**Product**
A wooden walking robot kit. A child builds it, puts in the cells and watches it walk on two legs.

**Who it is for**
- Children from eight years, sold through toy shops and school suppliers.
- We sell to a retail chain that reopens the price every year and expects a fresh look each season. A change of look must not mean a large new outlay.
- This is a low-priced gift. After safety, cost decides.
- Volume: 10,000 kits a year.

**What it must do**
- Walk forward on a smooth table at 50 mm/s or more.
- Stay upright throughout the step, and wherever in the step it is switched off.
- Move its arms as it walks.
- Have a head that a child can turn and that stays where it is set.
- Show a few meshing gears that a finger can turn, for the classroom.

**Building it**
- By hand, without glue or tools.
- No more than 120 pieces to handle.

**Limits**
- At most 220 mm tall and 80 mm wide.
- At most 250 g with cells.
- Supply: 3 V from two AA cells (IEC R6, 14.5 x 50.5 mm).
- Cells changed without tools and without taking the body apart.
- A switch that a finger can reach while the robot stands.

**Rough handling**
- A child will hold the legs while the motor runs. Nothing may break or slip.
- A child will pick it up by the head or the back. Both must hold against a 10 N pull.

**Environment and standards**
- Dry rooms.
- EN 71 and IEC 62115 toy safety.

The designer's answer:

**What the brief comes down to**

Three cases size the robot: lifting its own weight at each step, standing on one foot, and a child stalling the motor or pulling at 10 N. I check the drive at the full 250 g, although I expect about 170 g. The bought motor, holder, cells and plug make up 97 g of that.

**1. Legs: one crank each, and a slot at the shoulder**

Each leg is a single plate with its foot. A crank pin carries it round at the hip, and a slot near its top slides on a fixed shoulder pin. Jointed legs with a motor at each joint would need a controller, which a low-priced kit can't carry. Two motors, one a leg, would drift out of step. So one motor with a shaft end on each side drives both cranks, set half a turn apart.

The shoulder pin is 82.5 mm above the shaft and the crank throw is 8 mm. The leg therefore rocks asin(8/82.5) = 5.6 degrees each way and slides 16 mm. The slot lets the 8 mm bush travel 27 mm, with at least 5 mm spare at each end.

**2. Throw: 8 mm**

The sole is 52.5 mm below the crank pin, so one turn gives about 4 x 8 x 135/82.5 = 52 mm. I count on 48 mm after slip and rolling.

- At 5 mm, the ideal is 33 mm a turn. Even at 90 rpm that is 49 mm/s before any slip, which is too slow.
- At 12 mm, a 250 g robot needs 0.25 x 9.81 x 12 = 29 mN m of lift. With at least 9 mN m of friction, that uses nearly all of a small gear motor's 40 mN m.

**3. Standing on one foot without an ankle**

Leaning over the standing foot would take ankle joints and more pieces. Broad soles that reach under the body fail too: when both feet are down they stand only some 26 mm apart fore and aft, so the soles would collide.

Instead, two 3 mm bars cross each foot, 42 mm ahead of and behind its middle. They reach 17.5 mm past the robot's middle plane. As the legs pass, one foot is 16 mm higher, and the bars are 9.4 mm tall, so they clear by more than 5 mm, even as one foot tilts.

The bars' cross laps grip the sheet by 0.1 mm, because any slack there becomes a lean. The price of having no ankle is that the torso nods at each step.

**4. Motor upright, cells on the back**

I choose a 1:48 TT gear motor with a double shaft: 3 V, 100 rpm, 40 mN m stalled. It is 70 mm long. Laid fore and aft it would make the torso that deep. Upright, it fits a room of 29.5 x 21 mm. Two plywood frames grip its gearbox, so it needs no screws.

The closed holder for two AA cells is 67 mm long, and there are only 28 mm between motor and shoulder bar. It therefore stands in a backpack. Its weight moves the centre of mass back by about 67 g x 29 mm / 170 g = 11 mm. Crank offset and nod bring that to under 25 mm, inside the bars' 42 mm.

**5. Torque at the crank**

| Case | Needed | Available |
|---|---|---|
| 170 g, lift 0.17 x 9.81 x 8 | 13 mN m, about 19 with friction | 40 stalled |
| 250 g | 20 mN m, about 29 with friction | 40 stalled |

The motor's rating is 10 mN m, so each step begins above it. Half of each step gives the lift back, and the lift alone averages 13/√2 = 9 mN m rms. With 6 mN m of friction it is √(9² + 6²) = 11 mN m, above the rating, so a stronger motor or a shorter throw is needed, then a heat test.

**6. Cranks that stay square on a short shaft**

The shaft ends only 4.9 mm outside the torso. Two crank plies alone would sit on 4.4 mm of it. A third, round ply sunk in the torso's side makes that 7.4 mm. At full stall the wood beside the shaft's flats sees about 2 MPa. Three beech dowels tie the plies together.

A flat plywood pin carries the leg. Stalled, the crank pushes it with 40/8 = 5 N, 8 mm out from the crank's face. Across its 5 x 3 mm root that is 40/7.5 = 5 MPa.

**7. Shoulders, arms and clips**

One flat bar runs through the torso and forms both shoulder pins. Spacers, arm, bush and leg are threaded on it. Each arm hangs by a peg that rests on the leg's front edge, so the rocking leg swings the arm and no link is needed.

Snap-on clip discs keep the legs on at crank and shoulder. Bushes have 0.4 mm of play and are rubbed with wax, which is cheaper than bought bearings.

**8. Head and chest gears**

The neck is a 6 mm beech dowel, guided in the torso's top and in the shoulder bar. A squeezed foam washer under the bar holds the head where it is set. A 10 N push at mid-head, 22 mm above the torso's top, bends the neck with 220/21 = 10 MPa.

Gears of 12, 8 and 6 teeth turn on pegs in the chest. They aren't linked to the motor, so a finger can't fight it.

**9. Laser-cut 3 mm birch plywood throughout**

The 86 plywood pieces have 41 outlines. Cutting dies would have to be remade for each season's look, and a router leaves round corners where tabs need square ones. A laser needs only a new file. In return it asks for flat shapes and fits based on cut edges:

- pressed tabs are 0.08 mm wider than their slots
- most slots have 0.1 mm of room across the sheet
- the sheet is sanded to within 0.05 mm, and each batch is gauged

**10. Wiring**

Cells, fuse, slide switch, plug and motor form one loop. Stall draws 0.5 A, against 1 A for the holder and 2 A for the plug. Without a fuse, a chafed or pinched lead would let the cells drive several amps through the short and burn a child. The holder therefore comes with a resettable fuse under its switch, wired to the plus contact ahead of all leads. It holds 0.75 A and trips at 1.5 A. In a holder at 50 °C such a fuse loses some 30%: this one still carries 0.75 x 0.7 = 0.53 A, where a 0.5 A one could trip at each stall. But 0.53 A is only 5% above stall, so the maker's derating curve must confirm it. A partial short of 1 to 1.5 A can pass the fuse and overload the holder, so a holder rated for 1.5 A is needed, and its heat is to be tested. The leads cross no moving joint, and a loop in the torso pays out when the backpack comes off.

**Making**

- 86 pieces: laser-cut birch plywood.
- 12 dowels and plugs: sawn beech.
- Bought: gear motor, battery holder with its fuse fitted, cells, two-pole connector, foam washer.

**Assembly**

1. Press the shoulder bar and top deck into one torso side.
2. Fit frames, cradles and floor to the motor, set this unit in, and close with the second side.
3. Build the head and put its neck through deck and bar. Add foam and collar while the torso is open front and back.
4. Press on chest, back and ribs, then the gears on their pegs.
5. Build the backpack, put in the holder, join the plug, and slide the hooks down into the back's wings until they snap.
6. On each side, press on the crank, then thread spacers, arm, bush and leg, and snap on two clips.

For new cells, lift the backpack 12 mm off its hooks and draw the holder out of its open front.

**Check against the brief**

| Target | Verdict |
|---|---|
| 50 mm/s | To be tested; 48 mm x 80 rpm / 60 = 64 mm/s expected |
| Upright throughout the step | To be tested; on one flat foot the weight is inside the bars, but at the change of feet the robot rocks over a tilted one; balance there, also when switched off, has to be worked out |
| Arms move | Met; they follow the legs' rocking through 2 x 5.6 = 11 degrees |
| Head stays where set | To be tested |
| Gears to turn | Three are there; with only 0.2 mm under the tips at the closest mesh, smooth running is to be tested |
| No glue or tools | No joint uses glue; whether a child's hands can press them all is to be tested |
| 120 pieces | Met: 98 wooden pieces, washer, motor, holder and two cells make 103 |
| 220 mm tall | Met, 198 mm at the top of the step and under 210 mm with the arms raised |
| 80 mm wide | Met, 71 mm over the pins |
| 250 g | To be weighed; 170 g estimated |
| 3 V, two AA cells | Met: 2 x 1.5 V, and two 50.5 x 14.5 mm cells fit the holder's 54.1 x 30.6 mm bay |
| Cell change | No tool is needed, but the backpack must come off; the buyer has yet to say if that takes the body apart |
| Switch in reach | Met, through the 28 x 10 mm rear window; the knob lies 1.3 mm deep |
| Legs held | The crank pins' 5 MPa is low along birch plywood's face grain (some 60 MPa) but not across it (about 10), so they must be cut along it; grip on the shaft to be tested |
| 10 N pull | To be tested; the backpack's catches should hold about 17 N, and the head depends on the neck's press fits in the head's floor and in a collar |
| EN 71, IEC 62115 | To be tested, also for the heat of leads, cells, holder and motor with the leads shorted behind the fuse, fully and in part, and with the legs held |
| Dry rooms | Not shown; the sheet's swelling must be set against the slots' 0.1 mm of room |
| Low cost | Not costed; sheet, bought parts and laser time for 860,000 pieces a year must be priced |

The weak spots still open are the motor's load above its rating, press fits that loosen with rebuilding, and thin snap jaws that are strained more when their slits are cut tight. The grip left after rebuilding must be tested, and the jaws' strain worked out, before release.

design.py (build123d, millimetres) builds the pieces and their assembly, and ends with product, the parts list, where each made piece names the folder of its shop programs. Its other words: bodies: what moves as one, the first standing still; joins: how the copies of a body hold; joints: a tree, each at 0 in the pose drawn; holds_by: the pair that keeps a setting, or hand, or load; flexible: thin and springy; stops: copies that meet at the end of a range; loops: pins that close a linkage; couples: gears, screws, belts and cables; followers: pushed along until they touch; cables: drawn only; order: each copy with the way it comes from, and how far; show: about six seconds of the product at work; along: threaded on before the wire is fixed; yearly: how many are made in a year; spec: the ratings, loads, sizes and flows of such a product; drives: what moves each axis; balances: it walks, flies, swims or balances. Part 1 of 2:

FILE: design.py
"""Walking robot kit of laser-cut plywood: one gear motor, two cranks, two slotted legs."""

from math import asin, atan2, cos, degrees, radians, sin, tan

from build123d import *


# Sheet and fits
T = 3  # birch plywood, sanded to within 0.05; each batch is gauged and T set to it, so that slots and stacks follow the sheet
GRIP = 0.08  # a pressed tab is so much wider than its slot; both are cut edges, so only the kerf bears on it
SLOT = T + 0.1  # across a tab's thickness, which needn't grip
LAP = T - 0.1  # a slot that grips the sheet's two faces
FINEST = 2.2  # the laser's smallest round hole
PLAY = 0.4  # waxed running fits, on the diameter
END_PLAY = 0.3  # beside a face that rubs
LEAD_IN = 0.3  # chamfer on each tab
TAB = 7.5  # the usual tab's width

# Linkage; heights on the torso and the backpack count from the motor's shaft, those on a leg from its sole
THROW = 8
SHOULDER_Z = 82.5
HIP_Z = 52.5
PIN_W, PIN_HEAD, PIN_CROWN = 4.6, 2.5, 0.6
PIN_NECK, PIN_EYE, EYE_L = 4.2, 2.1, T + END_PLAY  # for the clip's jaws and its tongue
BUSH_D = 8

# Leg and foot
LEG_W, LEG_H = 17.6, 158.8
LEG_SLOT_Z, LEG_SLOT_L = 134.7, 35.4
LEG_VENTS = ((10.8, 7.4), (16.5, 5.3))  # distance above and below the hip, length
LEG_VENT_W = 2.2
FOOT_L, TOE_H = 102, 11.5
FOOT_STEPS = ((39, TOE_H), (32.2, 20.4), (21.8, 20.4), (15, 29.6), (LEG_W / 2, 29.6))
FOOT_SLOTS, FOOT_SLOT_L, FOOT_SLOT_W = ((17.6, 15.3), (21.1, 10.3)), 23.3, 2.4
FOOT_WINDOW = ((7.5, 26.5), (12.2, 20.7), (16.7, 20.7), (12, 26.5))
FOOT_HOLE_Z, FOOT_HOLE_D = 9.1, 6.4
FOOT_STAR_Z, FOOT_STAR_R = 23.4, 4.8
BAR_X, SPARE_NOTCH_X, LAP_H = 42, 35, 5
BAR_REACH, BAR_STUB, BAR_H, BAR_MID_H, BAR_TIP_H = 45.5, 6.5, 9.4, 8.5, 5.3  # reach and stub from the leg's middle
BAR_STUB_R, BAR_TIP_R = 3, 2.2
BAND_Z, BAND_PITCH = 94.2, 6
BAND_L, BAND_PROUD, BAND_R, BAND_TAB = 23, 2.5, 2, 4
NOTCH = 1.4  # depth of the edge notches for bands and ribs

# Torso
TORSO_D, TORSO_W, TORSO_BOTTOM, TORSO_TOP = 35.5, 27, -20, 99
WALL_X, WALL_Y = (TORSO_D - T) / 2, (TORSO_W - T) / 2  # middles of the walls
ROOM_D, ROOM_W = TORSO_D - 2 * T, TORSO_W - 2 * T
DECK_Z, FLOOR_Z = 95.3, -16.5
CHEST_TABS = ((4.7, 20), (55.5, 5.5))  # height, width
PEG_HOLE_D = 5  # clears the gearbox's locating peg
CHEVRON = ((0, 0), (-4.7, -10), (-4.7, -15), (0, -5.8), (4.7, -15), (4.7, -10))  # from its apex
SIDE_CHEVRON_Z, BACK_CHEVRON_Z = 68.3, (91.7, 82.5)
COLLAR_Z = 83.7  # from here up the back covers the sides' edges
WING_W, WING_BOTTOM, WING_TOP, WING_R = 49, 15, 46, 2
LEAD_HOLE_Z, LEAD_HOLE_D = 64.7, 8
CHEST_CHIN, CHEST_HIP, CHEST_WIDEST = -24.7, (14.6, -20.8), (18.6, 81)
CHEST_SHOULDER, CHEST_CROWN, CHEST_R = (15.7, 100.2), 102.7, 4
CHEST_VENTS, CHEST_VENT_W = ((-5.5, 10.5), (-11, 18.7), (-16.4, 22.5)), 2.2  # height, length
CHEST_SQUARES, CHEST_SQUARE = ((-10.7, 26.3), (10.7, 26.3), (0, 20.8), (0, 8.6)), 3.3
CHEST_STAR_Z, CHEST_STAR_R = 45.3, 3.4
RIB_Z, RIB_ENDS = (47.5, 41.9, 36.3), (10.2, 6.5, 2.6)  # upper, middle, lower
RIB_Y, RIB_W, RIB_TAIL_X, RIB_R, RIB_END_R = 20.5, 4, 9, 2, 1.2
RIB_TAB, RIB_TAB_X = 3.4, 6.9
CRADLE_Z, CRADLE_GAP = RIB_Z[-1], 6  # the gap clears the motor's strap
FRAME_Y, FRAME_THROAT = 7, 17.6  # two frames grip the gearbox between floor and cradles; the throat clears the can
FRAME_FEET, FRAME_HORNS = (9, 4), (11.7, 3)  # tabs into floor and cradle: place and width
FRAME_TOP, FRAME_BOTTOM = CRADLE_Z - T / 2, FLOOR_Z + T / 2
PAD_Z, PAD_H = (-11, 28), 12  # each frame reaches through the back with two pads, which keep the holder to the window
LEDGE_L = 12  # the lower pad runs on under the holder and takes its weight

# Chest gears: teeth, tip and root diameter
LARGE_GEAR, MIDDLE_GEAR, SMALL_GEAR = (12, 25, 17.8), (8, 17.8, 11), (6, 13.8, 7)  # teeth long enough not to meet tip on tip
TOOTH_R, GEAR_BORE = 1.15, 4.5
HUB_D, RIM_D, SPOKE_W, SPOKE_ANGLE = 9.4, 14.4, 2, 12
LARGE_GEAR_AT = (4.7, 72.8)
MIDDLE_MESH, SMALL_MESH = (18.3, 136.5), (16.2, 76.5)  # centre distance and direction from the large gear
PEG_HEAD_W, PEG_HEAD_L, PEG_CROWN, PEG_JOURNAL, PEG_TENON = 7.3, 3.2, 1.2, 3, 2.2

# Shoulders and arms
SPACER_D, SPACERS = 13.5, 3
BAR_BODY_W, BAR_SEAT_W = 14, 5.6  # between the torso's sides, and under spacers and arm
ARM_PLAY = 0.7  # between the spacers and the step that stops the bush
ARM_Y = TORSO_W / 2 + SPACERS * T + (ARM_PLAY + T) / 2
STEP_Y = ARM_Y + (T + ARM_PLAY) / 2
LEG_Y = STEP_Y + END_PLAY + T / 2  # middle of each leg
ARM_ROOT_D, UPPER_ARM, ELBOW_D, ELBOW_BEND = 14, 30.4, 13.8, 18.5
UPPER_ARM_W, FOREARM_W = (13.6, 11.2), (12.4, 6.8)  # at both ends of each
FOREARM, WRIST_HOLE_D = 36.8, FINEST
FOREARM_SLOT_X, FOREARM_SLOT_L, FOREARM_SLOT_W = 16.3, 18, 2.4
ARM_SLOT_X, ARM_SLOT_L, ARM_SLOT_W = 20.4, 4.4, 2.2
ARM_BORE = 6.7  # turns on the shoulder bar's corners
ARM_OPENING = 55  # between arm and leg, when the arm's peg rests on the leg's front edge
ARM_PEG_X = (LEG_W / 2 + T / 2 * cos(radians(ARM_OPENING))) / sin(radians(ARM_OPENING)) + PEG_HEAD_W / 2
CLAW = (  # three points an arc, from the wrist's hole: along the forearm, and up
    ((-1.6, 3.4), (3, 5.8), (8.1, 5.2)),
    ((8.1, 5.2), (8.4, 4.4), (7.8, 3.7)),
    ((7.8, 3.7), (3.4, -0.3), (10.6, 0.3)),
    ((10.6, 0.3), (11.3, 0.8), (11.9, 0.1)),
    ((11.9, 0.1), (9.8, -4.2), (5, -6)),
    ((5, -6), (1.3, -5.4), (-1.6, -3.4)),
)

# Cranks and clips
WEB_D, WEB_END_D = 15, 12.6
WEB_Y = TORSO_W / 2 + 0.5 + T  # the joint between a crank's two webs
WEB_DOWEL_D, WEB_DOWEL_R = FINEST, 4.8
CRANK_HUB_D, HUB_HOLE_D = 14, 14.6  # a third ply, sunk in the torso's side, makes the seat on the shaft 7.4 long
PIN_TENON, PIN_SHOULDER = 5, 10.6  # the shoulder stops the bush and takes the leg's thrust
PIN_HEEL = (0.3, 2.1)  # from the shaft's axis; the crank is pressed on until this heel meets the shaft's end
CLIP_D, CLIP_Y = 14, LEG_Y + T + END_PLAY
CLIP_TONGUE, CLIP_MOUTH, CLIP_THROAT = 1.5, 5.2, 3  # throat: from the centre to the stiff jaw's step
CLIP_HOLES, CLIP_HOLE_D = ((0, 4.5), (-4.5, -0.6), (4.5, -0.6)), FINEST
CLIP_RELIEF, CLIP_RELIEF_D = (2.1, 1.7), 1.7
CLIP_BARB, CLIP_RAMP = 0.3, 20  # the barb's height, and the angle of its lead-in; its back stands at 45 degrees
CLIP_SLIT, CLIP_SLIT_ARC = 0.8, 20  # frees the barbed jaw up to the top hole and so many degrees beyond, so that it springs and doesn't crack

# Head
HEAD_W, HEAD_H, HEAD_FINGER = 32.5, 26, 8
HEAD_WALL = (HEAD_W - T) / 2
NECK_Z = DECK_Z + T / 2
HEAD_Z = NECK_Z + 3 * T + HEAD_H / 2
DOWEL_D, LARGE_DISC_D, SMALL_DISC_D = 3, 12, 8.5
DOWEL_GRIP = 0.1  # a dowel is so much thicker than its hole
NECK_D, NECK_BORE = 6, 6.2  # the neck is fast in the head, and turns in the deck and the shoulder bar
FOAM_T, FOAM_SQUEEZE = 3, 0.9  # a washer under the shoulder bar presses with 4 N: 15 to 25 N mm turn the head
NECK_FOOT = SHOULDER_Z - T / 2 - FOAM_T + FOAM_SQUEEZE - T  # flush in the collar that squeezes it
NECK_L, NECK_LEAD_IN = HEAD_Z + HEAD_H / 2 - T - NECK_FOOT, 0.4  # up to the head's lid
BRACE_D = HEAD_W - 2 * T - 0.1  # steadies the neck's top between the head's walls
EYE_Y, EYE_Z, EYE_D, EYE_PLUG_D = 6.8, 2.8, 8, 5
EYE_PLUG_L = 4.5
EAR_X = -2.3

# Backpack
PACK_W, PACK_D, PACK_BOTTOM, PACK_SIDE_TOP, PACK_TOP = 42.8, 20.3, -16, 61.2, 66
PACK_X, PACK_WALL_Y = (TORSO_D + PACK_D) / 2, (PACK_W - T) / 2
PACK_FINGER_Z, PACK_FINGER, PACK_TAB, PACK_R = 29.4, 12, 10, 2.5
PACK_HOOK_W, PACK_HOOK_DROP = 3.5, 4  # the sides hook down in front of the torso's wings
PACK_HOOK_Z, PACK_HOOK_NECK, PACK_HOOK_PLAY = 23.4, 5, 0.2  # the neck's seat and height; the hooks slide freely
WING_SLOT_H, WING_SLOT_R, PACK_LIFT = 18.6, 1, 12  # the hooks go in so far above their seat
CATCH_W, CATCH_SLIT = 1.4, 1  # a sprung leaf beside each slot keeps its hook down
CATCH_BARB, CATCH_RAMP = 0.5, 25  # the barb's reach over the hook, and the angle of its lead-in; its back stands at 45 degrees
PACK_VENT_Z, PACK_VENT_PITCH, PACK_VENT_L, PACK_VENT_W, PACK_VENT_SLANT = 39, 7, 10.4, 2.2, -20
PACK_PORT, PACK_PORT_R = ((-3, 8), (3, 8), (3, 15.3), (-3, 17.7)), 0.6
PANE_Z, PANE, PANE_BAR, PANE_R = -2.8, 4.2, 1.8, 1.6
SWITCH_WINDOW_Z, SWITCH_WINDOW_W, SWITCH_WINDOW_H, SWITCH_WINDOW_R = 49.2, 28, 10, 1.5
REAR_SLOTS, REAR_SLOT_W = ((35.6, 10.8), (28.2, 18)), 3.8  # height, length
REAR_STARS = ((16.6, 5.3), (6, 4.2), (-4, 3.6))  # height, radius
JET_Y, JET_Z, JET_L, JET_W, JET_HOLE_PITCH, JET_HOLE_D = 11.2, 5.6, 12.2, 2.2, 19.6, 2.6
LID_W, LID_R, LID_LEDGE, LID_GRIP = 47.6, 2, 0.4, 2.5  # the lid stops on a ledge of each tab
HOLDER_PLAY = 0.1  # at each face of the battery holder
STOP_HORN, STOP_EAR, STOP_LUG = 2, 2, 0.8  # a stop under the lid holds the holder down and in the middle

# TT gear motor, 1:48, double shaft with two flats
MOTOR_L, GEARBOX_L, GEARBOX_W, GEARBOX_T, GEARBOX_NOSE = 70, 37.6, 22.5, 18.8, 11.3
SHAFT_D, SHAFT_FLAT, SHAFT_L, SHAFT_BORE = 5.4, 3.7, 36.8, 1.8
MOUNT_X, MOUNT_PITCH, MOUNT_D = 20.5, 17.5, 3
LUG_X, LUG_W, LUG_T = 14.3, 5.4, 3
LOCATOR_X, LOCATOR_D, LOCATOR_H = 11, 4, 2
CAN_D, CAN_FLAT = 20.2, 15.1
HOOK_X, STRAP_W, STRAP_T = 16, 5.4, 0.8
NOSE_R, CORNER_R, BOSS_D, BEARING_D, BEARING_L, STRAP_BRIDGE = 5, 1.5, 9, 10, 2, 1
HOOK_L, HOOK_H, HOOK_W = 2, 1.8, 3
MOTOR_END = MOTOR_L - LUG_X - LUG_W / 2
CAN_END = MOTOR_END - BEARING_L - STRAP_BRIDGE
TERMINAL_X, TERMINAL_Y = CAN_END - 2, 8.2

# Switched holder for two IEC R6 (AA) cells, and the 2-pole JST PH plug on its leads
HOLDER_L, HOLDER_W, HOLDER_H, HOLDER_R, HOLDER_WALL, HOLDER_SIDE = 67, 35, 18.5, 1.5, 1.6, 2.2
HOLDER_LID_L, HOLDER_LID_T = 55, 1.8
KNOB_X, KNOB_TRAVEL, KNOB_L, KNOB_W, KNOB_PROUD = HOLDER_L / 2 - 6, 3, 4.8, 3.4, 1.7
FUSE_L, FUSE_W, FUSE_T, FUSE_R = 11.4, 6.9, 3.1, 2
CELL_D, CELL_L, CELL_PITCH, NIPPLE_D, NIPPLE_H = 14.3, 50.3, 14.8, 5.1, 1.2
CONTACT_T, CONTACT_W, SPRING_L = 0.4, 9, 3
BAY_START = HOLDER_WALL - HOLDER_L / 2
BAY_L = CELL_L + SPRING_L + 2 * CONTACT_T
CELL_Z = HOLDER_WALL + CELL_D / 2
HOLDER_X, HOLDER_Z = PACK_X + PACK_D / 2 - HOLDER_H, PACK_BOTTOM + T + HOLDER_L / 2  # against the rear, on the floor
LEAD_D, LEAD_Y, LEAD_H, LEAD_PITCH = 1.2, 11.5, 4, 2
SOCKET_L, SOCKET_W, SOCKET_H = 9, 7.4, 5.6
PLUG_L, PLUG_W, PLUG_H, PLUG_IN, PLUG_KEY = 6.8, 5.8, 4, 4.5, 1
HOLDER_TOP = HOLDER_Z + HOLDER_L / 2
SOCKET_X, SOCKET_Y, SOCKET_Z = PACK_X + 3, 2, HOLDER_TOP + SOCKET_H / 2  # it lies on the holder
PLUG_END = SOCKET_Y + SOCKET_L / 2 + PLUG_L - PLUG_IN
LEAD_BEND, LOOP_R, LEAD_Z = 4, 4.5, 62.3
SLACK_R, SLACK_Z = 6, 66  # a loop in the torso, which pays out when the backpack is unhooked
TUCK_X, TUCK_Z = 7.7, CAN_END + BEARING_L / 2  # where the leads pass between the motor's end and its strap

CRANK_ANGLE = 22.5
HEAD_TURN, LARGE_GEAR_TURN = 33, 23.5


def polar(radius, angle, centre=(0, 0)):
    return (centre[0] + radius * cos(radians(angle)), centre[1] + radius * sin(radians(angle)))


def both_sides(points):
    """A half outline on +X, followed by its mirror image."""
    return [*points, *[(-x, y) for x, y in reversed(points)]]


def tab(width, length=T, rotation=0):
    """A tab from the current place toward +X, tight in a slot of that width."""
    half = (width + GRIP) / 2
    side = [(0, -half), (length - LEAD_IN, -half), (length, LEAD_IN - half)]
    Polygon(*side, *[(x, -y) for x, y in reversed(side)], align=None, rotation=rotation)


def cut_lap(depth, rotation=0):
    """One half of a cross lap, from the current place on an edge toward +Y; both halves grip."""
    Polygon(*both_sides([(LAP / 2 + LEAD_IN, 0), (LAP / 2, LEAD_IN), (LAP / 2, depth)]), align=None, rotation=rotation, mode=Mode.SUBTRACT)


def taper(length, root_w, end_w):
    Polygon((0, -root_w / 2), (length, -end_w / 2), (length, end_w / 2), (0, root_w / 2), align=None)


def cut_star(radius):
    Polygon(*[polar(radius * (0.4 if k % 2 else 1), 90 + 36 * k) for k in range(10)], align=None, mode=Mode.SUBTRACT)


def round_corners(sketch, corners, radius):
    fillet([sketch.vertices().sort_by_distance((*corner, 0))[0] for corner in corners], radius)


def shaft_hole():
    """Tight on the TT gear motor's shaft with two flats."""
    with BuildSketch() as hole:
        Circle((SHAFT_D - GRIP) / 2)
        Rectangle(SHAFT_D, SHAFT_FLAT - GRIP, mode=Mode.INTERSECT)
    return hole.sketch


def pin_end(origin=0):
    """Seat for the bush, neck and eye for the clip, and rounded head of a flat pin; X counts outward from origin."""
    root, tip = STEP_Y - origin, CLIP_Y + EYE_L / 2 + PIN_HEAD - origin
    with BuildSketch() as end:
        with BuildLine():
            journal = Polyline((tip - PIN_CROWN, PIN_W / 2), (root, PIN_W / 2), (root, -PIN_W / 2), (tip - PIN_CROWN, -PIN_W / 2))
            ThreePointArc(journal @ 1, (tip, 0), journal @ 0)
        make_face()
        with Locations((CLIP_Y - origin, 0)):
            Rectangle(EYE_L, PIN_EYE, mode=Mode.SUBTRACT)
            with GridLocations(0, PIN_W, 1, 2):
                Rectangle(EYE_L, PIN_W - PIN_NECK, mode=Mode.SUBTRACT)
    return end.sketch


def chest_half_width(z):
    (y0, z0), (y1, z1) = CHEST_HIP, CHEST_WIDEST
    return y0 + (y1 - y0) * (z - z0) / (z1 - z0)


def notch_root(z):
    return round(chest_half_width(z) - NOTCH, 1)


GEAR_AT = {"large": LARGE_GEAR_AT, "middle": polar(*MIDDLE_MESH, LARGE_GEAR_AT), "small": polar(*SMALL_MESH, LARGE_GEAR_AT)}


def make_leg():
    toe_x = (FOOT_L - TOE_H) / 2
    with BuildPart() as leg:
        with BuildSketch():
            Polygon(*both_sides([(toe_x, 0), (toe_x, TOE_H), *FOOT_STEPS, (LEG_W / 2, LEG_H - LEG_W / 2)]), align=None)
            with Locations((-toe_x, TOE_H / 2), (toe_x, TOE_H / 2)):
                Circle(TOE_H / 2)
            with Locations((0, LEG_H - LEG_W / 2)):
                Circle(LEG_W / 2)
            with Locations((0, LEG_SLOT_Z)):
                SlotOverall(LEG_SLOT_L, BUSH_D + PLAY, rotation=90, mode=Mode.SUBTRACT)
            with Locations((0, HIP_Z)):
                Circle((BUSH_D + PLAY) / 2, mode=Mode.SUBTRACT)
                for offset, length in LEG_VENTS:
                    with GridLocations(0, 2 * offset, 1, 2):
                        SlotOverall(length, LEG_VENT_W, mode=Mode.SUBTRACT)
            with Locations((0, BAND_Z)):
                with GridLocations(0, BAND_PITCH, 1, 3):
                    Rectangle(BAND_TAB, SLOT, mode=Mode.SUBTRACT)
                with GridLocations(LEG_W, BAND_PITCH, 2, 3):
                    Rectangle(2 * NOTCH, SLOT, mode=Mode.SUBTRACT)
            with Locations(*both_sides([(BAR_X, 0), (SPARE_NOTCH_X, 0)])):
                cut_lap(LAP_H)
            with Locations(*both_sides(FOOT_SLOTS)):
                SlotOverall(FOOT_SLOT_L, FOOT_SLOT_W, mode=Mode.SUBTRACT)
            window = Polygon(*FOOT_WINDOW, align=None, mode=Mode.SUBTRACT)
            mirror(window, Plane.YZ, mode=Mode.SUBTRACT)
            with Locations((0, FOOT_HOLE_Z)):
                Circle(FOOT_HOLE_D / 2, mode=Mode.SUBTRACT)
            with Locations((0, FOOT_STAR_Z)):
                cut_star(FOOT_STAR_R)
        extrude(amount=T / 2, both=True)
    return leg.part


def make_balance_bar():
    with BuildPart() as bar:
        with BuildSketch() as outline:
            with BuildLine():
                Polyline((T, BAR_H), (-BAR_STUB, BAR_H), (-BAR_STUB, 0), (BAR_REACH, 0), (BAR_REACH, BAR_TIP_H))
                ThreePointArc((BAR_REACH, BAR_TIP_H), (BAR_REACH / 2, BAR_MID_H), (T, BAR_H))
            make_face()
            round_corners(outline, [(-BAR_STUB, BAR_H)], BAR_STUB_R)
            round_corners(outline, [(-BAR_STUB, 0), (BAR_REACH, 0), (BAR_REACH, BAR_TIP_H)], BAR_TIP_R)
            with Locations((0, BAR_H)):
                cut_lap(BAR_H - LAP_H, rotation=180)
        extrude(amount=T / 2, both=True)
    return bar.part


def make_leg_band():
    with BuildPart() as band:
        with BuildSketch():
            with Locations((0, -BAND_PROUD / 2)):
                RectangleRounded(BAND_L, T + BAND_PROUD, BAND_R)
            Rectangle(LEG_W - 2 * NOTCH - GRIP, T, mode=Mode.SUBTRACT)
            with Locations((0, -T / 2)):
                tab(BAND_TAB, rotation=90)
        extrude(amount=T / 2, both=True)
    return band.part


def make_torso_side():
    with BuildPart() as side:
        with BuildSketch():
            with Locations((0, (TORSO_TOP + TORSO_BOTTOM) / 2)):
                Rectangle(ROOM_D, TORSO_TOP - TORSO_BOTTOM)
            for z, width in CHEST_TABS:
                with Locations((-ROOM_D / 2, z)):
                    tab(width, rotation=180)
            with Locations((ROOM_D / 2, (COLLAR_Z + WING_TOP) / 2)):
                tab(COLLAR_Z - WING_TOP)
            with Locations((0, DECK_Z), (0, CRADLE_Z), (0, FLOOR_Z)):
                Rectangle(TAB, SLOT, mode=Mode.SUBTRACT)
            with Locations(*[(RIB_TAB_X, z) for z in RIB_Z]):
                Rectangle(RIB_TAB, SLOT, mode=Mode.SUBTRACT)
            with Locations((0, SHOULDER_Z)):
                Rectangle(BAR_SEAT_W - GRIP, SLOT, mode=Mode.SUBTRACT)
            with Locations((0, SIDE_CHEVRON_Z)):
                Polygon(*CHEVRON, align=None, mode=Mode.SUBTRACT)
            with Locations((0, LOCATOR_X)):
                Circle(PEG_HOLE_D / 2, mode=Mode.SUBTRACT)
            Circle(HUB_HOLE_D / 2, mode=Mode.SUBTRACT)
        extrude(amount=T / 2, both=True)
    return side.part


def make_chest():
    hips, widest, shoulders = (both_sides([point]) for point in (CHEST_HIP, CHEST_WIDEST, CHEST_SHOULDER))
    with BuildPart() as chest:
        with BuildSketch() as outline:
            with BuildLine():
                ThreePointArc(hips[0], (0, CHEST_CHIN), hips[1])
                for hip, wide, shoulder in zip(hips, widest, shoulders):
                    flank = Line(hip, wide)
                    TangentArc(wide, shoulder, tangent=flank % 1)
                ThreePointArc(shoulders[0], (0, CHEST_CROWN), shoulders[1])
            make_face()
            round_corners(outline, shoulders, CHEST_R)
            round_corners(outline, hips, CHEST_R / 2)
            for z, width in CHEST_TABS:
                with Locations((-WALL_Y, z), (WALL_Y, z)):
                    Rectangle(SLOT, width, mode=Mode.SUBTRACT)
            with Locations((0, DECK_Z)):
                Rectangle(TAB, SLOT, mode=Mode.SUBTRACT)
            with Locations(*both_sides([(notch_root(z) + NOTCH, z) for z in RIB_Z])):
                Rectangle(2 * NOTCH, SLOT, mode=Mode.SUBTRACT)
            with Locations(*GEAR_AT.values()):
                Rectangle(PEG_TENON, SLOT, mode=Mode.SUBTRACT)
            for z, length in CHEST_VENTS:
                with Locations((0, z)):
                    SlotOverall(length, CHEST_VENT_W, mode=Mode.SUBTRACT)
            with Locations(*CHEST_SQUARES):
                Rectangle(CHEST_SQUARE, CHEST_SQUARE, mode=Mode.SUBTRACT)
            with Locations((0, CHEST_STAR_Z)):
                cut_star(CHEST_STAR_R)
        extrude(amount=T / 2, both=True)
    return chest.part


def hook_slot():
    """From the seat of a backpack's hook upward. The hook goes in at the top and slides down, until the leaf's barb snaps in over its neck."""
    half, crest = (T + PACK_HOOK_PLAY) / 2, CATCH_BARB - T / 2
    tip, rise = PACK_HOOK_NECK + PACK_HOOK_PLAY / 2, half + crest
    ramp, slit_x = rise / tan(radians(CATCH_RAMP)), -half - CATCH_W - CATCH_SLIT / 2
    top = both_sides([(half, WING_SLOT_H)])
    with BuildSketch() as slot:
        Polygon(
            (-half, 0), (half, 0), *top, (-half, tip + rise + LEAD_IN + ramp),
            (crest, tip + rise + LEAD_IN), (crest, tip + rise), (-half, tip), align=None,
        )
        round_corners(slot, top, WING_SLOT_R)
        with Locations((slit_x, tip)):
            Rectangle(-slit_x, CATCH_SLIT, align=(Align.MIN, Align.MAX))
        with Locations((slit_x, (tip - CATCH_SLIT + WING_SLOT_H) / 2)):
            SlotOverall(WING_SLOT_H - tip + CATCH_SLIT, CATCH_SLIT, rotation=90)
    return slot.sketch


def make_torso_back():
    slot = hook_slot()
    with BuildPart() as back:
        with BuildSketch():
            with Locations((0, (TORSO_TOP + TORSO_BOTTOM) / 2)):
                Rectangle(ROOM_W, TORSO_TOP - TORSO_BOTTOM)
            with Locations((0, (TORSO_TOP + COLLAR_Z) / 2)):
                Rectangle(TORSO_W, TORSO_TOP - COLLAR_Z)
            with Locations((0, (WING_TOP + WING_BOTTOM) / 2)):
                RectangleRounded(WING_W, WING_TOP - WING_BOTTOM, WING_R)
            with BuildSketch(mode=Mode.SUBTRACT):
                with Locations((PACK_WALL_Y, PACK_HOOK_Z)):
                    add(slot)
                mirror(about=Plane.YZ)
            with Locations((0, DECK_Z), (0, FLOOR_Z)):
                Rectangle(TAB, SLOT, mode=Mode.SUBTRACT)
            with Locations(*both_sides([(FRAME_Y, z) for z in PAD_Z])):
                Rectangle(SLOT, PAD_H + 2 * GRIP, mode=Mode.SUBTRACT)
            with Locations(*[(0, z) for z in BACK_CHEVRON_Z]):
                Polygon(*CHEVRON, align=None, mode=Mode.SUBTRACT)
            with Locations((0, LEAD_HOLE_Z)):
                Circle(LEAD_HOLE_D / 2, mode=Mode.SUBTRACT)
        extrude(amount=T / 2, both=True)
    return back.part


def make_torso_deck():
    with BuildPart() as deck:
        with BuildSketch():
            Rectangle(ROOM_D, ROOM_W)
            with PolarLocations(ROOM_D / 2, 2):
                tab(TAB)
            with PolarLocations(ROOM_W / 2, 2, start_angle=90):
                tab(TAB)
            Circle(NECK_BORE / 2, mode=Mode.SUBTRACT)
        extrude(amount=T / 2, both=True)
    return deck.part


def make_torso_floor():
    with BuildPart() as floor:
        with BuildSketch():
            Rectangle(ROOM_D, ROOM_W)
            with PolarLocations(ROOM_W / 2, 2, start_angle=90):
                tab(TAB)
            with Locations((ROOM_D / 2, 0)):
                tab(TAB)
            Rectangle(LUG_W + PLAY, LUG_T, mode=Mode.SUBTRACT)  # keeps the gearbox in the middle by its lug
            with GridLocations(2 * FRAME_FEET[0], 2 * FRAME_Y, 2, 2):
                Rectangle(FRAME_FEET[1], SLOT, mode=Mode.SUBTRACT)
        extrude(amount=T / 2, both=True)
    return floor.part


def make_motor_cradle():
    with BuildPart() as cradle:
        with BuildSketch():
            with Locations((0, (ROOM_W + CRADLE_GAP) / 4)):
                Rectangle(ROOM_D, (ROOM_W - CRADLE_GAP) / 2)
            with BuildSketch(mode=Mode.SUBTRACT):  # the 130-size motor's can
                Circle(CAN_D / 2)
                Rectangle(CAN_D, CAN_FLAT, mode=Mode.INTERSECT)
            with Locations((0, ROOM_W / 2)):
                tab(TAB, rotation=90)
            with Locations(*both_sides([(FRAME_HORNS[0], FRAME_Y)])):
                Rectangle(FRAME_HORNS[1], SLOT, mode=Mode.SUBTRACT)
        extrude(amount=T / 2, both=True)
    return cradle.part


def make_motor_frame():
    """A pocket for the TT gear motor's gearbox, tight under its nose, over its shoulders and at both edges."""
    pad_l, ledge_bottom = HOLDER_X - HOLDER_PLAY - ROOM_D / 2, PAD_Z[0] - PAD_H / 2
    with BuildPart() as frame:
        with BuildSketch() as outline:
            with Locations((0, (FRAME_TOP + FRAME_BOTTOM) / 2)):
                Rectangle(ROOM_D, FRAME_TOP - FRAME_BOTTOM)
            with BuildSketch(mode=Mode.SUBTRACT) as pocket:
                with Locations((0, GEARBOX_L / 2 - GEARBOX_NOSE)):
                    Rectangle(GEARBOX_W - GRIP, GEARBOX_L - GRIP)
                fillet(pocket.vertices().group_by(Axis.Y)[0], NOSE_R)
                fillet(pocket.vertices().group_by(Axis.Y)[-1], CORNER_R)
            with Locations((0, FRAME_TOP / 2)):
                Rectangle(FRAME_THROAT, FRAME_TOP, mode=Mode.SUBTRACT)
            with Locations(*both_sides([(FRAME_FEET[0], FRAME_BOTTOM)])):
                tab(FRAME_FEET[1], rotation=-90)
            with Locations(*both_sides([(FRAME_HORNS[0], FRAME_TOP)])):
                tab(FRAME_HORNS[1], rotation=90)
            with Locations(*[(ROOM_D / 2, z) for z in PAD_Z]):
                tab(PAD_H - GRIP, pad_l)
            with Locations((ROOM_D / 2, ledge_bottom)):
                Rectangle(T + LEDGE_L, PACK_BOTTOM + T - ledge_bottom, align=Align.MIN)
            round_corners(outline, [(TORSO_D / 2 + LEDGE_L, ledge_bottom)], RIB_R)
        extrude(amount=T / 2, both=True)
    return frame.part


def waist_rib(level):
    """An angle round the chest's edge; it hooks into the chest's notch and the torso's side."""
    face, front, end, root = -TORSO_D / 2, -TORSO_D / 2 - T, RIB_ENDS[level], notch_root(RIB_Z[level])
    hook, inner = 2 * RIB_TAB_X - RIB_TAIL_X, RIB_Y - RIB_W
    with BuildPart() as rib:
        with BuildSketch() as outline:
            Polygon(
                (front, end), (face, end), (face, root), (face + T, root), (face + T, inner), (hook, inner),
                (hook, TORSO_W / 2), (RIB_TAIL_X, TORSO_W / 2), (RIB_TAIL_X, RIB_Y), (front, RIB_Y), align=None,
            )
            round_corners(outline, [(front, RIB_Y), (RIB_TAIL_X, RIB_Y)], RIB_R)
            round_corners(outline, [(front, end)], RIB_END_R)
            with Locations((RIB_TAB_X, TORSO_W / 2)):
                tab(RIB_TAB, rotation=-90)
        extrude(amount=T / 2, both=True)
    return rib.part


def make_upper_rib():
    return waist_rib(0)


def make_middle_rib():
    return waist_rib(1)


def make_lower_rib():
    return waist_rib(2)


def gear(teeth, tip_d, root_d, spokes=0):
    """Round tips, joined by the round gaps that touch them."""
    half, reach, root = 180 / teeth, tip_d / 2 - TOOTH_R, root_d / 2
    along = reach * cos(radians(half))
    gap_r = (reach**2 + root**2 - 2 * root * along - TOOTH_R**2) / (2 * (TOOTH_R - root + along))
    gap_x, gap_y = polar(root + gap_r, half)
    flank = degrees(atan2(gap_y, gap_x - reach))
    with BuildPart() as wheel:
        with BuildSketch():
            with BuildLine():
                for at in range(0, 360, 360 // teeth):
                    tip, next_tip = polar(reach, at), polar(reach, at + 2 * half)
                    ThreePointArc(*[polar(TOOTH_R, at + turn, tip) for turn in (-flank, 0, flank)])
                    ThreePointArc(polar(TOOTH_R, at + flank, tip), polar(root, at + half), polar(TOOTH_R, at + 2 * half - flank, next_tip))
            make_face()
            if spokes:
                with BuildSketch(mode=Mode.SUBTRACT):
                    Circle(RIM_D / 2)
                    Circle(HUB_D / 2, mode=Mode.SUBTRACT)
                    with PolarLocations(RIM_D / 2, spokes, start_angle=SPOKE_ANGLE):
                        Rectangle(RIM_D, SPOKE_W, mode=Mode.SUBTRACT)
            Circle(GEAR_BORE / 2, mode=Mode.SUBTRACT)
        extrude(amount=T / 2, both=True)
    return wheel.part


def make_large_gear():
    return gear(*LARGE_GEAR, spokes=4)


def make_middle_gear():
    return gear(*MIDDLE_GEAR)


def make_small_gear():
    return gear(*SMALL_GEAR)


def make_peg():
    journal = T + 2 * END_PLAY
    with BuildPart() as peg:
        with BuildSketch():
            with BuildLine():
                head = Polyline((PEG_CROWN - PEG_HEAD_L, -PEG_HEAD_W / 2), (0, -PEG_HEAD_W / 2), (0, PEG_HEAD_W / 2), (PEG_CROWN - PEG_HEAD_L, PEG_HEAD_W / 2))
                ThreePointArc(head @ 1, (-PEG_HEAD_L, 0), head @ 0)
            make_face()
            with Locations((journal / 2, 0)):
                Rectangle(journal, PEG_JOURNAL)
            with Locations((journal, 0)):
                tab(PEG_TENON)
        extrude(amount=T / 2, both=True)
    return peg.part


def make_shoulder_bar():
    """Both shoulder pins in one; its middle is the neck's lower bearing."""
    end = pin_end()
    with BuildPart() as bar:
        with BuildSketch():
            Rectangle(ROOM_W, BAR_BODY_W)
            Rectangle(2 * STEP_Y, BAR_SEAT_W)
            with PolarLocations(0, 2):
                add(end)
            Circle(NECK_BORE / 2, mode=Mode.SUBTRACT)
        extrude(amount=T / 2, both=True)
    return bar.part


def pin_ring(diameter, seat):
    with BuildPart() as ring:
        with BuildSketch():
            Circle(diameter / 2)
            Rectangle(seat - GRIP, SLOT, mode=Mode.SUBTRACT)
        extrude(amount=T / 2, both=True)
    return ring.part


def make_spacer_ring():
    return pin_ring(SPACER_D, BAR_SEAT_W)


def make_bush():
    return pin_ring(BUSH_D, PIN_W)


def make_arm():
    elbow = Location((UPPER_ARM, 0), ELBOW_BEND)
    wrist = elbow * Location((FOREARM, 0))
    with BuildPart() as arm:
        with BuildSketch():
            Circle(ARM_ROOT_D / 2)
            taper(UPPER_ARM, *UPPER_ARM_W)
            with BuildSketch(mode=Mode.PRIVATE) as claw:
                with BuildLine():
                    for arc in CLAW:
                        ThreePointArc(*arc)
                    Line(CLAW[-1][-1], CLAW[0][0])
                make_face()
            with Locations(elbow):
                Circle(ELBOW_D / 2)
                taper(FOREARM + CLAW[0][0][0], *FOREARM_W)
                with Locations((FOREARM_SLOT_X, 0)):
                    SlotOverall(FOREARM_SLOT_L, FOREARM_SLOT_W, mode=Mode.SUBTRACT)
            with Locations(wrist):
                add(claw.sketch)
                Circle(WRIST_HOLE_D / 2, mode=Mode.SUBTRACT)
            with Locations((ARM_SLOT_X, 0)):
                SlotOverall(ARM_SLOT_L, ARM_SLOT_W, mode=Mode.SUBTRACT)
            with Locations((ARM_PEG_X, 0)):
                Rectangle(PEG_JOURNAL - GRIP, SLOT, mode=Mode.SUBTRACT)
            Circle(ARM_BORE / 2, mode=Mode.SUBTRACT)
        extrude(amount=T / 2, both=True)
    return arm.part


def cut_crank_dowels():
    with PolarLocations(WEB_DOWEL_R, 3, start_angle=90, angular_range=270):
        Circle((WEB_DOWEL_D - GRIP) / 2, mode=Mode.SUBTRACT)


def make_crank_web():
    lean, hole = 90 - degrees(atan2((WEB_D - WEB_END_D) / 2, THROW)), shaft_hole()
    with BuildPart() as web:
        with BuildSketch():
            with BuildLine():
                hub = ThreePointArc(*[polar(WEB_D / 2, angle) for angle in (lean, 180, -lean)])
                end = ThreePointArc(*[polar(WEB_END_D / 2, angle, (THROW, 0)) for angle in (lean, 0, -lean)])
                Line(hub @ 0, end @ 0)
                Line(hub @ 1, end @ 1)
            make_face()
            add(hole, mode=Mode.SUBTRACT)
            with Locations((THROW, 0)):
                Rectangle(PIN_TENON, T, mode=Mode.SUBTRACT)
            cut_crank_dowels()
        extrude(amount=T / 2, both=True)
    return web.part


def make_crank_hub():
    hole = shaft_hole()
    with BuildPart() as hub:
        with BuildSketch():
            Circle(CRANK_HUB_D / 2)
            add(hole, mode=Mode.SUBTRACT)
            cut_crank_dowels()
        extrude(amount=T / 2, both=True)
    return hub.part


def make_crank_pin():
    face, half = WEB_Y + T, PIN_SHOULDER / 2
    thrust, shaft_end = STEP_Y - face, SHAFT_L / 2 - face
    heel_in, heel_out = (radius - THROW for radius in PIN_HEEL)
    end = pin_end(origin=face)
    with BuildPart() as pin:
        with BuildSketch():
            Polygon((0, half), (0, heel_out), (shaft_end, heel_out), (shaft_end, heel_in), (0, heel_in), (thrust, -half), (thrust, half), align=None)
            tab(PIN_TENON, 2 * T, rotation=180)
            add(end)
        extrude(amount=T / 2, both=True)
    return pin.part


def make_clip():
    """A cotter: its tongue goes through a pin's eye, and the barb of its sprung jaw snaps in behind the pin's neck."""
    tongue, jaw, mouth, rim = CLIP_TONGUE / 2, PIN_NECK / 2, CLIP_MOUTH / 2, -CLIP_D / 2
    barb, crest = jaw - CLIP_BARB, -T / 2 - CLIP_BARB
    ramp = (mouth - barb) / tan(radians(CLIP_RAMP))
    with BuildPart() as clip:
        with BuildSketch():
            Circle(CLIP_D / 2)
            Polygon(
                (-jaw, T / 2), (-jaw, -CLIP_THROAT), (-mouth, -CLIP_THROAT - 2 * LEAD_IN), (-mouth, rim),
                (-tongue, rim), (-tongue, T / 2), align=None, mode=Mode.SUBTRACT,
            )
            Polygon(
                (tongue, T / 2), (tongue, rim), (mouth, rim), (mouth, crest - LEAD_IN - ramp), (barb, crest - LEAD_IN),
                (barb, crest), (jaw, -T / 2), (jaw, T / 2), align=None, mode=Mode.SUBTRACT,
            )
            with Locations(*CLIP_HOLES):
                Circle(CLIP_HOLE_D / 2, mode=Mode.SUBTRACT)
            with Locations(*both_sides([CLIP_RELIEF])):
                Circle(CLIP_RELIEF_D / 2, mode=Mode.SUBTRACT)
            SlotCenterPoint((Vector(CLIP_RELIEF) + Vector(CLIP_HOLES[0])) / 2, CLIP_RELIEF, CLIP_SLIT, mode=Mode.SUBTRACT)
            with BuildLine(mode=Mode.PRIVATE):
                along_rim = CenterArc((0, 0), CLIP_HOLES[0][1] + (CLIP_HOLE_D - CLIP_SLIT) / 2, 90, CLIP_SLIT_ARC)
            SlotArc(along_rim, CLIP_SLIT, mode=Mode.SUBTRACT)
        extrude(amount=T / 2, both=True)
    return clip.part


def make_head_side():
    with BuildPart() as side:
        with BuildSketch():
            Rectangle(HEAD_W, HEAD_H)
            with GridLocations(HEAD_W, 0, 2, 1):
                Rectangle(2 * T, HEAD_FINGER, mode=Mode.SUBTRACT)
            with GridLocations(0, HEAD_H, 1, 2):
                Rectangle(TAB, 2 * T, mode=Mode.SUBTRACT)
            with Locations((EAR_X, 0)):
                Circle((DOWEL_D - DOWEL_GRIP) / 2, mode=Mode.SUBTRACT)
        extrude(amount=T / 2, both=True)
    return side.part


def head_end(eyes):
    with BuildPart() as end:
        with BuildSketch():
            Rectangle(HEAD_W - 2 * T, HEAD_H)
            with PolarLocations(HEAD_W / 2 - T, 2):
                tab(HEAD_FINGER)
            with GridLocations(0, HEAD_H, 1, 2):
                Rectangle(TAB, 2 * T, mode=Mode.SUBTRACT)
            if eyes:
                with Locations((-EYE_Y, EYE_Z), (EYE_Y, EYE_Z)):
                    Circle((EYE_PLUG_D - DOWEL_GRIP) / 2, mode=Mode.SUBTRACT)
        extrude(amount=T / 2, both=True)
    return end.part


def make_face_plate():
    return head_end(eyes=True)


def make_head_back():
    return head_end(eyes=False)


def head_plate(dowel_d):
    with BuildPart() as plate:
        with BuildSketch():
            Rectangle(HEAD_W - 2 * T, HEAD_W - 2 * T)
            with PolarLocations(HEAD_W / 2 - T, 4):
                tab(TAB)
            Circle((dowel_d - DOWEL_GRIP) / 2, mode=Mode.SUBTRACT)
        extrude(amount=T / 2, both=True)
    return plate.part


def make_head_floor():
    return head_plate(NECK_D)


def make_head_lid():
    return head_plate(DOWEL_D)


def dowel_ring(diameter, dowel_d):
    with BuildPart() as ring:
        with BuildSketch():
            Circle(diameter / 2)
            Circle((dowel_d - DOWEL_GRIP) / 2, mode=Mode.SUBTRACT)
        extrude(amount=T / 2, both=True)
    return ring.part


def make_eye_ring():
    return dowel_ring(EYE_D, EYE_PLUG_D)


def make_large_disc():
    return dowel_ring(LARGE_DISC_D, DOWEL_D)


def make_small_disc():
    return dowel_ring(SMALL_DISC_D, DOWEL_D)


def make_neck_ring():
    return dowel_ring(SMALL_DISC_D, NECK_D)


def make_neck_collar():
    return dowel_ring(LARGE_DISC_D, NECK_D)


def make_head_brace():
    return dowel_ring(BRACE_D, NECK_D)


def make_friction_washer():
    with BuildPart() as washer:
        with BuildSketch():
            Circle(LARGE_DISC_D / 2)
            Circle(NECK_D / 2, mode=Mode.SUBTRACT)
        extrude(amount=FOAM_T)
    return washer.part


def dowel(diameter, length, lead_in=0):
    with BuildPart() as stick:
        with BuildSketch():
            Circle(diameter / 2)
        extrude(amount=length)
        if lead_in:
            chamfer(stick.edges().filter_by(GeomType.CIRCLE), lead_in)
    return stick.part


def make_neck_dowel():
    return dowel(NECK_D, NECK_L, NECK_LEAD_IN)


def make_ear_dowel():
    return dowel(DOWEL_D, 3 * T)


def make_crank_dowel():
    return dowel(WEB_DOWEL_D, 3 * T)


def make_eye_plug():
    return dowel(EYE_PLUG_D, EYE_PLUG_L)


def make_pack_side():
    top, catch, throat, nose = PACK_HOOK_NECK, -PACK_HOOK_DROP, -T - PACK_HOOK_PLAY, -T - PACK_HOOK_W
    with BuildPart() as side:
        with BuildSketch():
            with Locations((0, (PACK_SIDE_TOP + PACK_BOTTOM) / 2)):
                Rectangle(PACK_D, PACK_SIDE_TOP - PACK_BOTTOM)
            with Locations((PACK_D / 2, PACK_FINGER_Z)):
                tab(PACK_FINGER)
            with Locations((-PACK_D / 2, PACK_HOOK_Z)):
                Polygon(
                    (0, top), (nose + 1, top), (nose, top - 1), (nose, catch + 1), (nose + 1, catch),
                    (throat - LEAD_IN, catch), (throat, catch + 1), (throat, 0), (0, 0), align=None,
                )
            with Locations((0, (PACK_SIDE_TOP + PACK_TOP - T) / 2)):
                Rectangle(PACK_TAB + 2 * LID_LEDGE, PACK_TOP - T - PACK_SIDE_TOP)
            with Locations((0, PACK_SIDE_TOP)):  # keeps the holder's stop against the rear
                Rectangle(PACK_D / 2 - SLOT, STOP_LUG, align=Align.MIN)
            with Locations((0, PACK_TOP - T)):
                tab(PACK_TAB, LID_GRIP, rotation=90)
            with Locations((0, PACK_BOTTOM)):
                Rectangle(PACK_TAB, 2 * T, mode=Mode.SUBTRACT)
            with Locations((0, PACK_VENT_Z)), GridLocations(0, PACK_VENT_PITCH, 1, 5):
                SlotOverall(PACK_VENT_L, PACK_VENT_W, rotation=PACK_VENT_SLANT, mode=Mode.SUBTRACT)
            with BuildSketch(mode=Mode.SUBTRACT) as port:
                Polygon(*PACK_PORT, align=None)
                fillet(port.vertices(), PACK_PORT_R)
            with BuildSketch(mode=Mode.SUBTRACT):
                with Locations((0, PANE_Z)):
                    RectangleRounded(2 * PANE + PANE_BAR, 2 * PANE + PANE_BAR, PANE_R)
                    Rectangle(PANE_BAR, PACK_D, mode=Mode.SUBTRACT)
                    Rectangle(PACK_D, PANE_BAR, mode=Mode.SUBTRACT)
        extrude(amount=T / 2, both=True)
    return side.part


def make_pack_rear():
    with BuildPart() as rear:
        with BuildSketch():
            with Locations((0, (PACK_TOP + PACK_BOTTOM) / 2)):
                RectangleRounded(PACK_W, PACK_TOP - PACK_BOTTOM, PACK_R)
            with Locations((0, PACK_FINGER_Z)), GridLocations(PACK_W, 0, 2, 1):
                Rectangle(2 * T, PACK_FINGER, mode=Mode.SUBTRACT)
            with Locations((0, PACK_BOTTOM)):
                Rectangle(PACK_TAB, 2 * T, mode=Mode.SUBTRACT)
            with Locations((0, SWITCH_WINDOW_Z)):
                RectangleRounded(SWITCH_WINDOW_W, SWITCH_WINDOW_H, SWITCH_WINDOW_R, mode=Mode.SUBTRACT)
            for z, length in REAR_SLOTS:
                with Locations((0, z)):
                    SlotOverall(length, REAR_SLOT_W, mode=Mode.SUBTRACT)
            for z, radius in REAR_STARS:
                with Locations((0, z)):
                    cut_star(radius)
            with Locations((-JET_Y, JET_Z), (JET_Y, JET_Z)):
                SlotOverall(JET_L, JET_W, rotation=90, mode=Mode.SUBTRACT)
                with GridLocations(0, JET_HOLE_PITCH, 1, 2):
                    Circle(JET_HOLE_D / 2, mode=Mode.SUBTRACT)
        extrude(amount=T / 2, both=True)
    return rear.part


def make_pack_floor():
    with BuildPart() as floor:
        with BuildSketch():
            Rectangle(PACK_D, PACK_W - 2 * T)
            with PolarLocations(PACK_W / 2 - T, 2, start_angle=90):
                tab(PACK_TAB)
            with Locations((PACK_D / 2, 0)):
                tab(PACK_TAB)
            with Locations((-PACK_D / 2, 0)), GridLocations(0, 2 * FRAME_Y, 1, 2):  # for the motor frames' ledges
                Rectangle(2 * (LEDGE_L + END_PLAY), T + PLAY, mode=Mode.SUBTRACT)
        extrude(amount=T / 2, both=True)
    return floor.part


def make_pack_lid():
    with BuildPart() as lid:
        with BuildSketch():
            RectangleRounded(PACK_D - END_PLAY, LID_W, LID_R)
            with GridLocations(0, 2 * PACK_WALL_Y, 1, 2):
                Rectangle(PACK_TAB, SLOT, mode=Mode.SUBTRACT)
        extrude(amount=T / 2, both=True)
    return lid.part


def make_holder_stop():
    """It hangs by its ears between the backpack's sides and lid, and straddles the top of the 2 x AA holder."""
    inside, under_lid = PACK_W - 2 * T, PACK_TOP - T
    with BuildPart() as stop:
        with BuildSketch():
            with Locations((0, under_lid)):
                Rectangle(inside, under_lid - HOLDER_TOP + STOP_HORN, align=(Align.CENTER, Align.MAX))
                Rectangle(inside + 2 * STOP_EAR, under_lid - PACK_SIDE_TOP, align=(Align.CENTER, Align.MAX))
            with Locations((0, HOLDER_Z)):
                RectangleRounded(HOLDER_W + 2 * HOLDER_PLAY, HOLDER_L + 2 * HOLDER_PLAY, HOLDER_R, mode=Mode.SUBTRACT)
        extrude(amount=T / 2, both=True)
    return stop.part

# The gear motor: its shaft is the Z axis, its can lies toward -X, its locating peg toward -Z.
def make_gearbox():
    with BuildPart() as box:
        with Locations((GEARBOX_NOSE - GEARBOX_L / 2, 0)):
            Box(GEARBOX_L, GEARBOX_W, GEARBOX_T)
        fillet(box.edges().filter_by(Axis.Z).group_by(Axis.X)[-1], NOSE_R)
        fillet(box.edges().filter_by(Axis.Z).group_by(Axis.X)[0], CORNER_R)
        chamfer(box.faces().sort_by(Axis.Z)[-1].edges() + box.faces().sort_by(Axis.Z)[0].edges(), 0.5)
        with BuildSketch(Plane.XY.offset(2)):  # seam of the two halves
            with Locations((GEARBOX_NOSE - GEARBOX_L / 2, 0)):
                Rectangle(GEARBOX_L, GEARBOX_W)
                RectangleRounded(GEARBOX_L - 0.6, GEARBOX_W - 0.6, 4.7, mode=Mode.SUBTRACT)
        extrude(amount=0.3, mode=Mode.SUBTRACT)
        with BuildSketch():  # lug
            SlotCenterPoint((GEARBOX_NOSE, 0), (LUG_X, 0), LUG_W)
        extrude(amount=LUG_T / 2, both=True)
        with Locations((0, 0, GEARBOX_T / 2)):
            Cylinder(BOSS_D / 2, 0.8)  # bearing boss
        with Locations((-LOCATOR_X, 0, -(GEARBOX_T + LOCATOR_H) / 2)):
            Cylinder(LOCATOR_D / 2, LOCATOR_H)
        with Locations((-HOOK_X, 0)), GridLocations(0, GEARBOX_W - 0.2, 1, 2):
            Box(HOOK_L, HOOK_H, HOOK_W)  # hooks for the strap
        with Locations((LUG_X, 0), (-MOUNT_X, MOUNT_PITCH / 2), (-MOUNT_X, -MOUNT_PITCH / 2)):
            Hole(MOUNT_D / 2)
        Hole(SHAFT_D / 2 + 0.1)
    return box.part


def make_motor():
    with BuildPart() as motor:
        with BuildSketch(Plane.YZ.offset(GEARBOX_NOSE - GEARBOX_L)):
            Circle(CAN_D / 2)
            Rectangle(CAN_D, CAN_FLAT, mode=Mode.INTERSECT)
        extrude(amount=GEARBOX_L - GEARBOX_NOSE - CAN_END)
        with BuildSketch(Plane.YZ.offset(-CAN_END)):
            Circle(BEARING_D / 2)  # rear bearing
        extrude(amount=-BEARING_L)
        with Locations((-TERMINAL_X, 0, TERMINAL_Y), (-TERMINAL_X, 0, -TERMINAL_Y)):
            Box(0.4, 2.2, 2)  # solder tabs
    return motor.part


def make_motor_strap():
    length, inside = MOTOR_END - HOOK_X + HOOK_L, GEARBOX_W + END_PLAY
    with BuildPart() as strap:
        with BuildSketch():
            with Locations((length / 2 - MOTOR_END, 0)):
                Rectangle(length, inside + 2 * STRAP_T)
                with Locations((STRAP_BRIDGE, 0)):
                    Rectangle(length, inside, mode=Mode.SUBTRACT)
        extrude(amount=STRAP_W / 2, both=True)
        with Locations((-HOOK_X, 0)):
            Box(HOOK_L + PLAY, 2 * GEARBOX_W, HOOK_W + PLAY, mode=Mode.SUBTRACT)  # windows that catch the hooks
    return strap.part


def make_output_shaft():
    with BuildPart() as shaft:
        Cylinder(SHAFT_D / 2, SHAFT_L)
        chamfer(shaft.edges().filter_by(GeomType.CIRCLE), LEAD_IN)
        with GridLocations(SHAFT_FLAT + SHAFT_D, 0, 2, 1), Locations((0, 0, SHAFT_L / 2), (0, 0, -SHAFT_L / 2)):
            Box(SHAFT_D, SHAFT_D, SHAFT_L - GEARBOX_T + 1, mode=Mode.SUBTRACT)  # flats; it stays round in its bearings
        with Locations((0, 0, SHAFT_L / 2), (0, 0, -SHAFT_L / 2)):
            Cylinder(SHAFT_BORE / 2, 14, mode=Mode.SUBTRACT)
    return shaft.part


# The holder: its underside on Z = 0, switch and leads at +X.
def dovetail(play):
    half = HOLDER_W / 2 - play
    with BuildPart() as tail:
        with BuildSketch(Plane.YZ.offset(-HOLDER_L / 2)):
            Polygon(*both_sides([(half - 1, HOLDER_H - HOLDER_LID_T), (half - 2, HOLDER_H)]), align=None)
        extrude(amount=HOLDER_LID_L - play)
    return tail.part


def make_holder_case():
    groove, inside = dovetail(0), HOLDER_W - 2 * HOLDER_SIDE
    with BuildPart() as case:
        with BuildSketch():
            RectangleRounded(HOLDER_L, HOLDER_W, HOLDER_R)
        extrude(amount=HOLDER_H)
        fillet(case.faces().sort_by(Axis.Z)[0].edges(), 0.8)
        with Locations((BAY_START, 0, HOLDER_WALL)):
            Box(BAY_L, inside, HOLDER_H, align=(Align.MIN, Align.CENTER, Align.MIN), mode=Mode.SUBTRACT)
        with Locations((BAY_START + BAY_L + HOLDER_WALL, 0, HOLDER_WALL)):  # the switch's room
            Box(HOLDER_L - BAY_L - 3 * HOLDER_WALL, inside, HOLDER_H - HOLDER_WALL - HOLDER_LID_T, align=(Align.MIN, Align.CENTER, Align.MIN), mode=Mode.SUBTRACT)
        add(groove, mode=Mode.SUBTRACT)
        with Locations((KNOB_X, 0, HOLDER_H)):
            Box(KNOB_W + END_PLAY, KNOB_L + KNOB_TRAVEL, 6, mode=Mode.SUBTRACT)
    return case.part


def make_holder_lid():
    blank = dovetail(0.1)
    with BuildPart() as lid:
        add(blank)
        with Locations((10 - HOLDER_L / 2, 0, HOLDER_H)), GridLocations(2, 0, 5, 1):
            Box(0.8, 14, 1, mode=Mode.SUBTRACT)  # grip for the thumb
    return lid.part


def make_switch_knob():
    with BuildPart() as knob:
        Box(KNOB_W, KNOB_L, 2 * KNOB_PROUD)
        with Locations((0, 0, KNOB_PROUD)):
            Box(KNOB_L, 1, 1.2, mode=Mode.SUBTRACT)  # groove for a fingernail
    return knob.part


def make_fuse():
    """Resettable, between plus contact and switch; it lies on the floor of the switch's room."""
    with BuildPart() as fuse:
        with BuildSketch():
            RectangleRounded(FUSE_W, FUSE_L, FUSE_R)
        extrude(amount=FUSE_T)
    return fuse.part


def contact(width, spring_y=None):
    """A plated strip that stands on Z = 0, with a cell's conical spring if it takes a minus pole."""
    with BuildPart() as strip:
        with BuildSketch():
            RectangleRounded(CONTACT_W, width, 1)
        extrude(amount=CONTACT_T)
        if spring_y is not None:
            with Locations((0, spring_y, CONTACT_T)):
                Cone(4, 2.5, SPRING_L, align=(Align.CENTER, Align.CENTER, Align.MIN))  # a coil, pressed by the cell
    return strip.part


def make_bridge_contact():
    return contact(CELL_PITCH + CONTACT_W, CELL_PITCH / 2)


def make_plus_contact():
    return contact(CONTACT_W)


def make_minus_contact():
    return contact(CONTACT_W, 0)


def make_cell():
    with BuildPart() as cell:
        with BuildSketch():
            Circle(CELL_D / 2)
        extrude(amount=CELL_L - NIPPLE_H)
        chamfer(cell.edges().filter_by(GeomType.CIRCLE), 0.4)
        with BuildSketch():
            Circle(NIPPLE_D / 2)
        extrude(amount=CELL_L)
    return cell.part


def make_lead_socket():
    with BuildPart() as socket:
        Box(SOCKET_W, SOCKET_L, SOCKET_H)
        with Locations((0, (SOCKET_L - PLUG_IN) / 2)):
            Box(PLUG_W, PLUG_IN, PLUG_H, mode=Mode.SUBTRACT)
            with Locations((0, 0, PLUG_H / 2)):
                Box(LEAD_PITCH, PLUG_IN, SOCKET_H - PLUG_H, mode=Mode.SUBTRACT)  # keyway
    return socket.part


def make_lead_plug():
    with BuildPart() as plug:
        Box(PLUG_W, PLUG_L, PLUG_H)
        with Locations((0, 0, PLUG_H / 2)):
            Box(LEAD_PITCH, PLUG_L, PLUG_KEY)  # key
    return plug.part


def level(x, y, z, turn=0):
    """A plate that lies flat."""
    return Location((x, y, z), (0, 0, turn))


def sideways(x, y, z, turn=0):
    """A plate that faces the robot's side: its X points rearward, its Y up."""
    return Location((x, y, z), (90, 0, turn))


def frontways(x, y, z, turn=0):
    """A plate that faces fore and aft: its X points to the robot's right, its Y up."""
    return Location((x, y, z)) * Location(Plane.YZ) * level(0, 0, 0, turn)


def pitched(angle):
    return Location((0, 0, 0), (0, angle, 0))


def point(frame, x, y, z):
    return list((frame * Location((x, y, z))).position)


def way(frame, x, y, z):
    return list((frame * Location((x, y, z))).position - frame.position)


def meshed(mate, direction):
    """The turn of a gear that puts its gap opposite the large gear's tooth."""
    return direction + 180 + (180 - (LARGE_GEAR_TURN - direction) * LARGE_GEAR[0]) / mate[0]


PIN_BACK, PIN_DOWN = polar(THROW, CRANK_ANGLE)
NOD = degrees(atan2(PIN_BACK, SHOULDER_Z + PIN_DOWN))
SWING = degrees(atan2(PIN_BACK, SHOULDER_Z - PIN_DOWN))  # of the right leg against the torso
ROCK = degrees(asin(THROW / SHOULDER_Z))  # the most that a leg swings each way
LEG_AHEAD = {"left": -NOD, "right": SWING}
ARM_DROOP = {name: 90 - ARM_OPENING - ahead for name, ahead in LEG_AHEAD.items()}  # of the upper arm, below the torso's level
TORSO = Location((0, 0, HIP_Z)) * pitched(NOD) * Location((-PIN_BACK, 0, PIN_DOWN))
ABOUT_FACE = level(0, 0, 0, 180)
SIDES = {"left": -1, "right": 1}
LEGS = {
    "left": Location(),
    "right": TORSO * Location((-PIN_BACK, 0, PIN_DOWN)) * pitched(SWING) * Location((0, 0, -HIP_Z)) * ABOUT_FACE,
}
CRANKS = {"left": TORSO * pitched(CRANK_ANGLE), "right": TORSO * pitched(CRANK_ANGLE) * ABOUT_FACE}
HALVES = (TORSO, TORSO * ABOUT_FACE)
ARMS = {name: TORSO * level(0, side * ARM_Y, SHOULDER_Z, 180) * sideways(0, 0, 0, -ARM_DROOP[name]) for name, side in SIDES.items()}
HEAD = TORSO * level(0, 0, HEAD_Z, HEAD_TURN)
EARS = [HEAD * level(EAR_X, 0, 0, turn) * sideways(0, -HEAD_W / 2, 0) for turn in (0, 180)]
KNOBS = [*EARS, HEAD * level(0, 0, HEAD_H / 2)]  # both ears and the cap, with Z outward from the head
MOTOR = Location(Plane((0, 0, 0), x_dir=(0, 0, -1), z_dir=(0, 1, 0)))
HOLDER = TORSO * Location(Plane((HOLDER_X, 0, HOLDER_Z), x_dir=(0, 0, 1), z_dir=(1, 0, 0)))
GEAR_X = -TORSO_D / 2 - END_PLAY - T / 2
SOCKET = TORSO * level(SOCKET_X, SOCKET_Y, SOCKET_Z)


def arm_range(name):
    """With the leg right back: from the peg on the leg below the shoulder, until a hand has raised it to the leg above."""
    lowest = -ROCK - LEG_AHEAD[name]
    return [round(lowest) - 1, int(lowest + 180 - 2 * ARM_OPENING)]


def arm_peg(name):
    """Each arm's peg stands outward from it, and rests on the leg's front edge."""
    outward = -SIDES[name]
    return ARMS[name] * Location(Plane((ARM_PEG_X, 0, -outward * T / 2), x_dir=(0, 0, outward), z_dir=(0, 1, 0)))
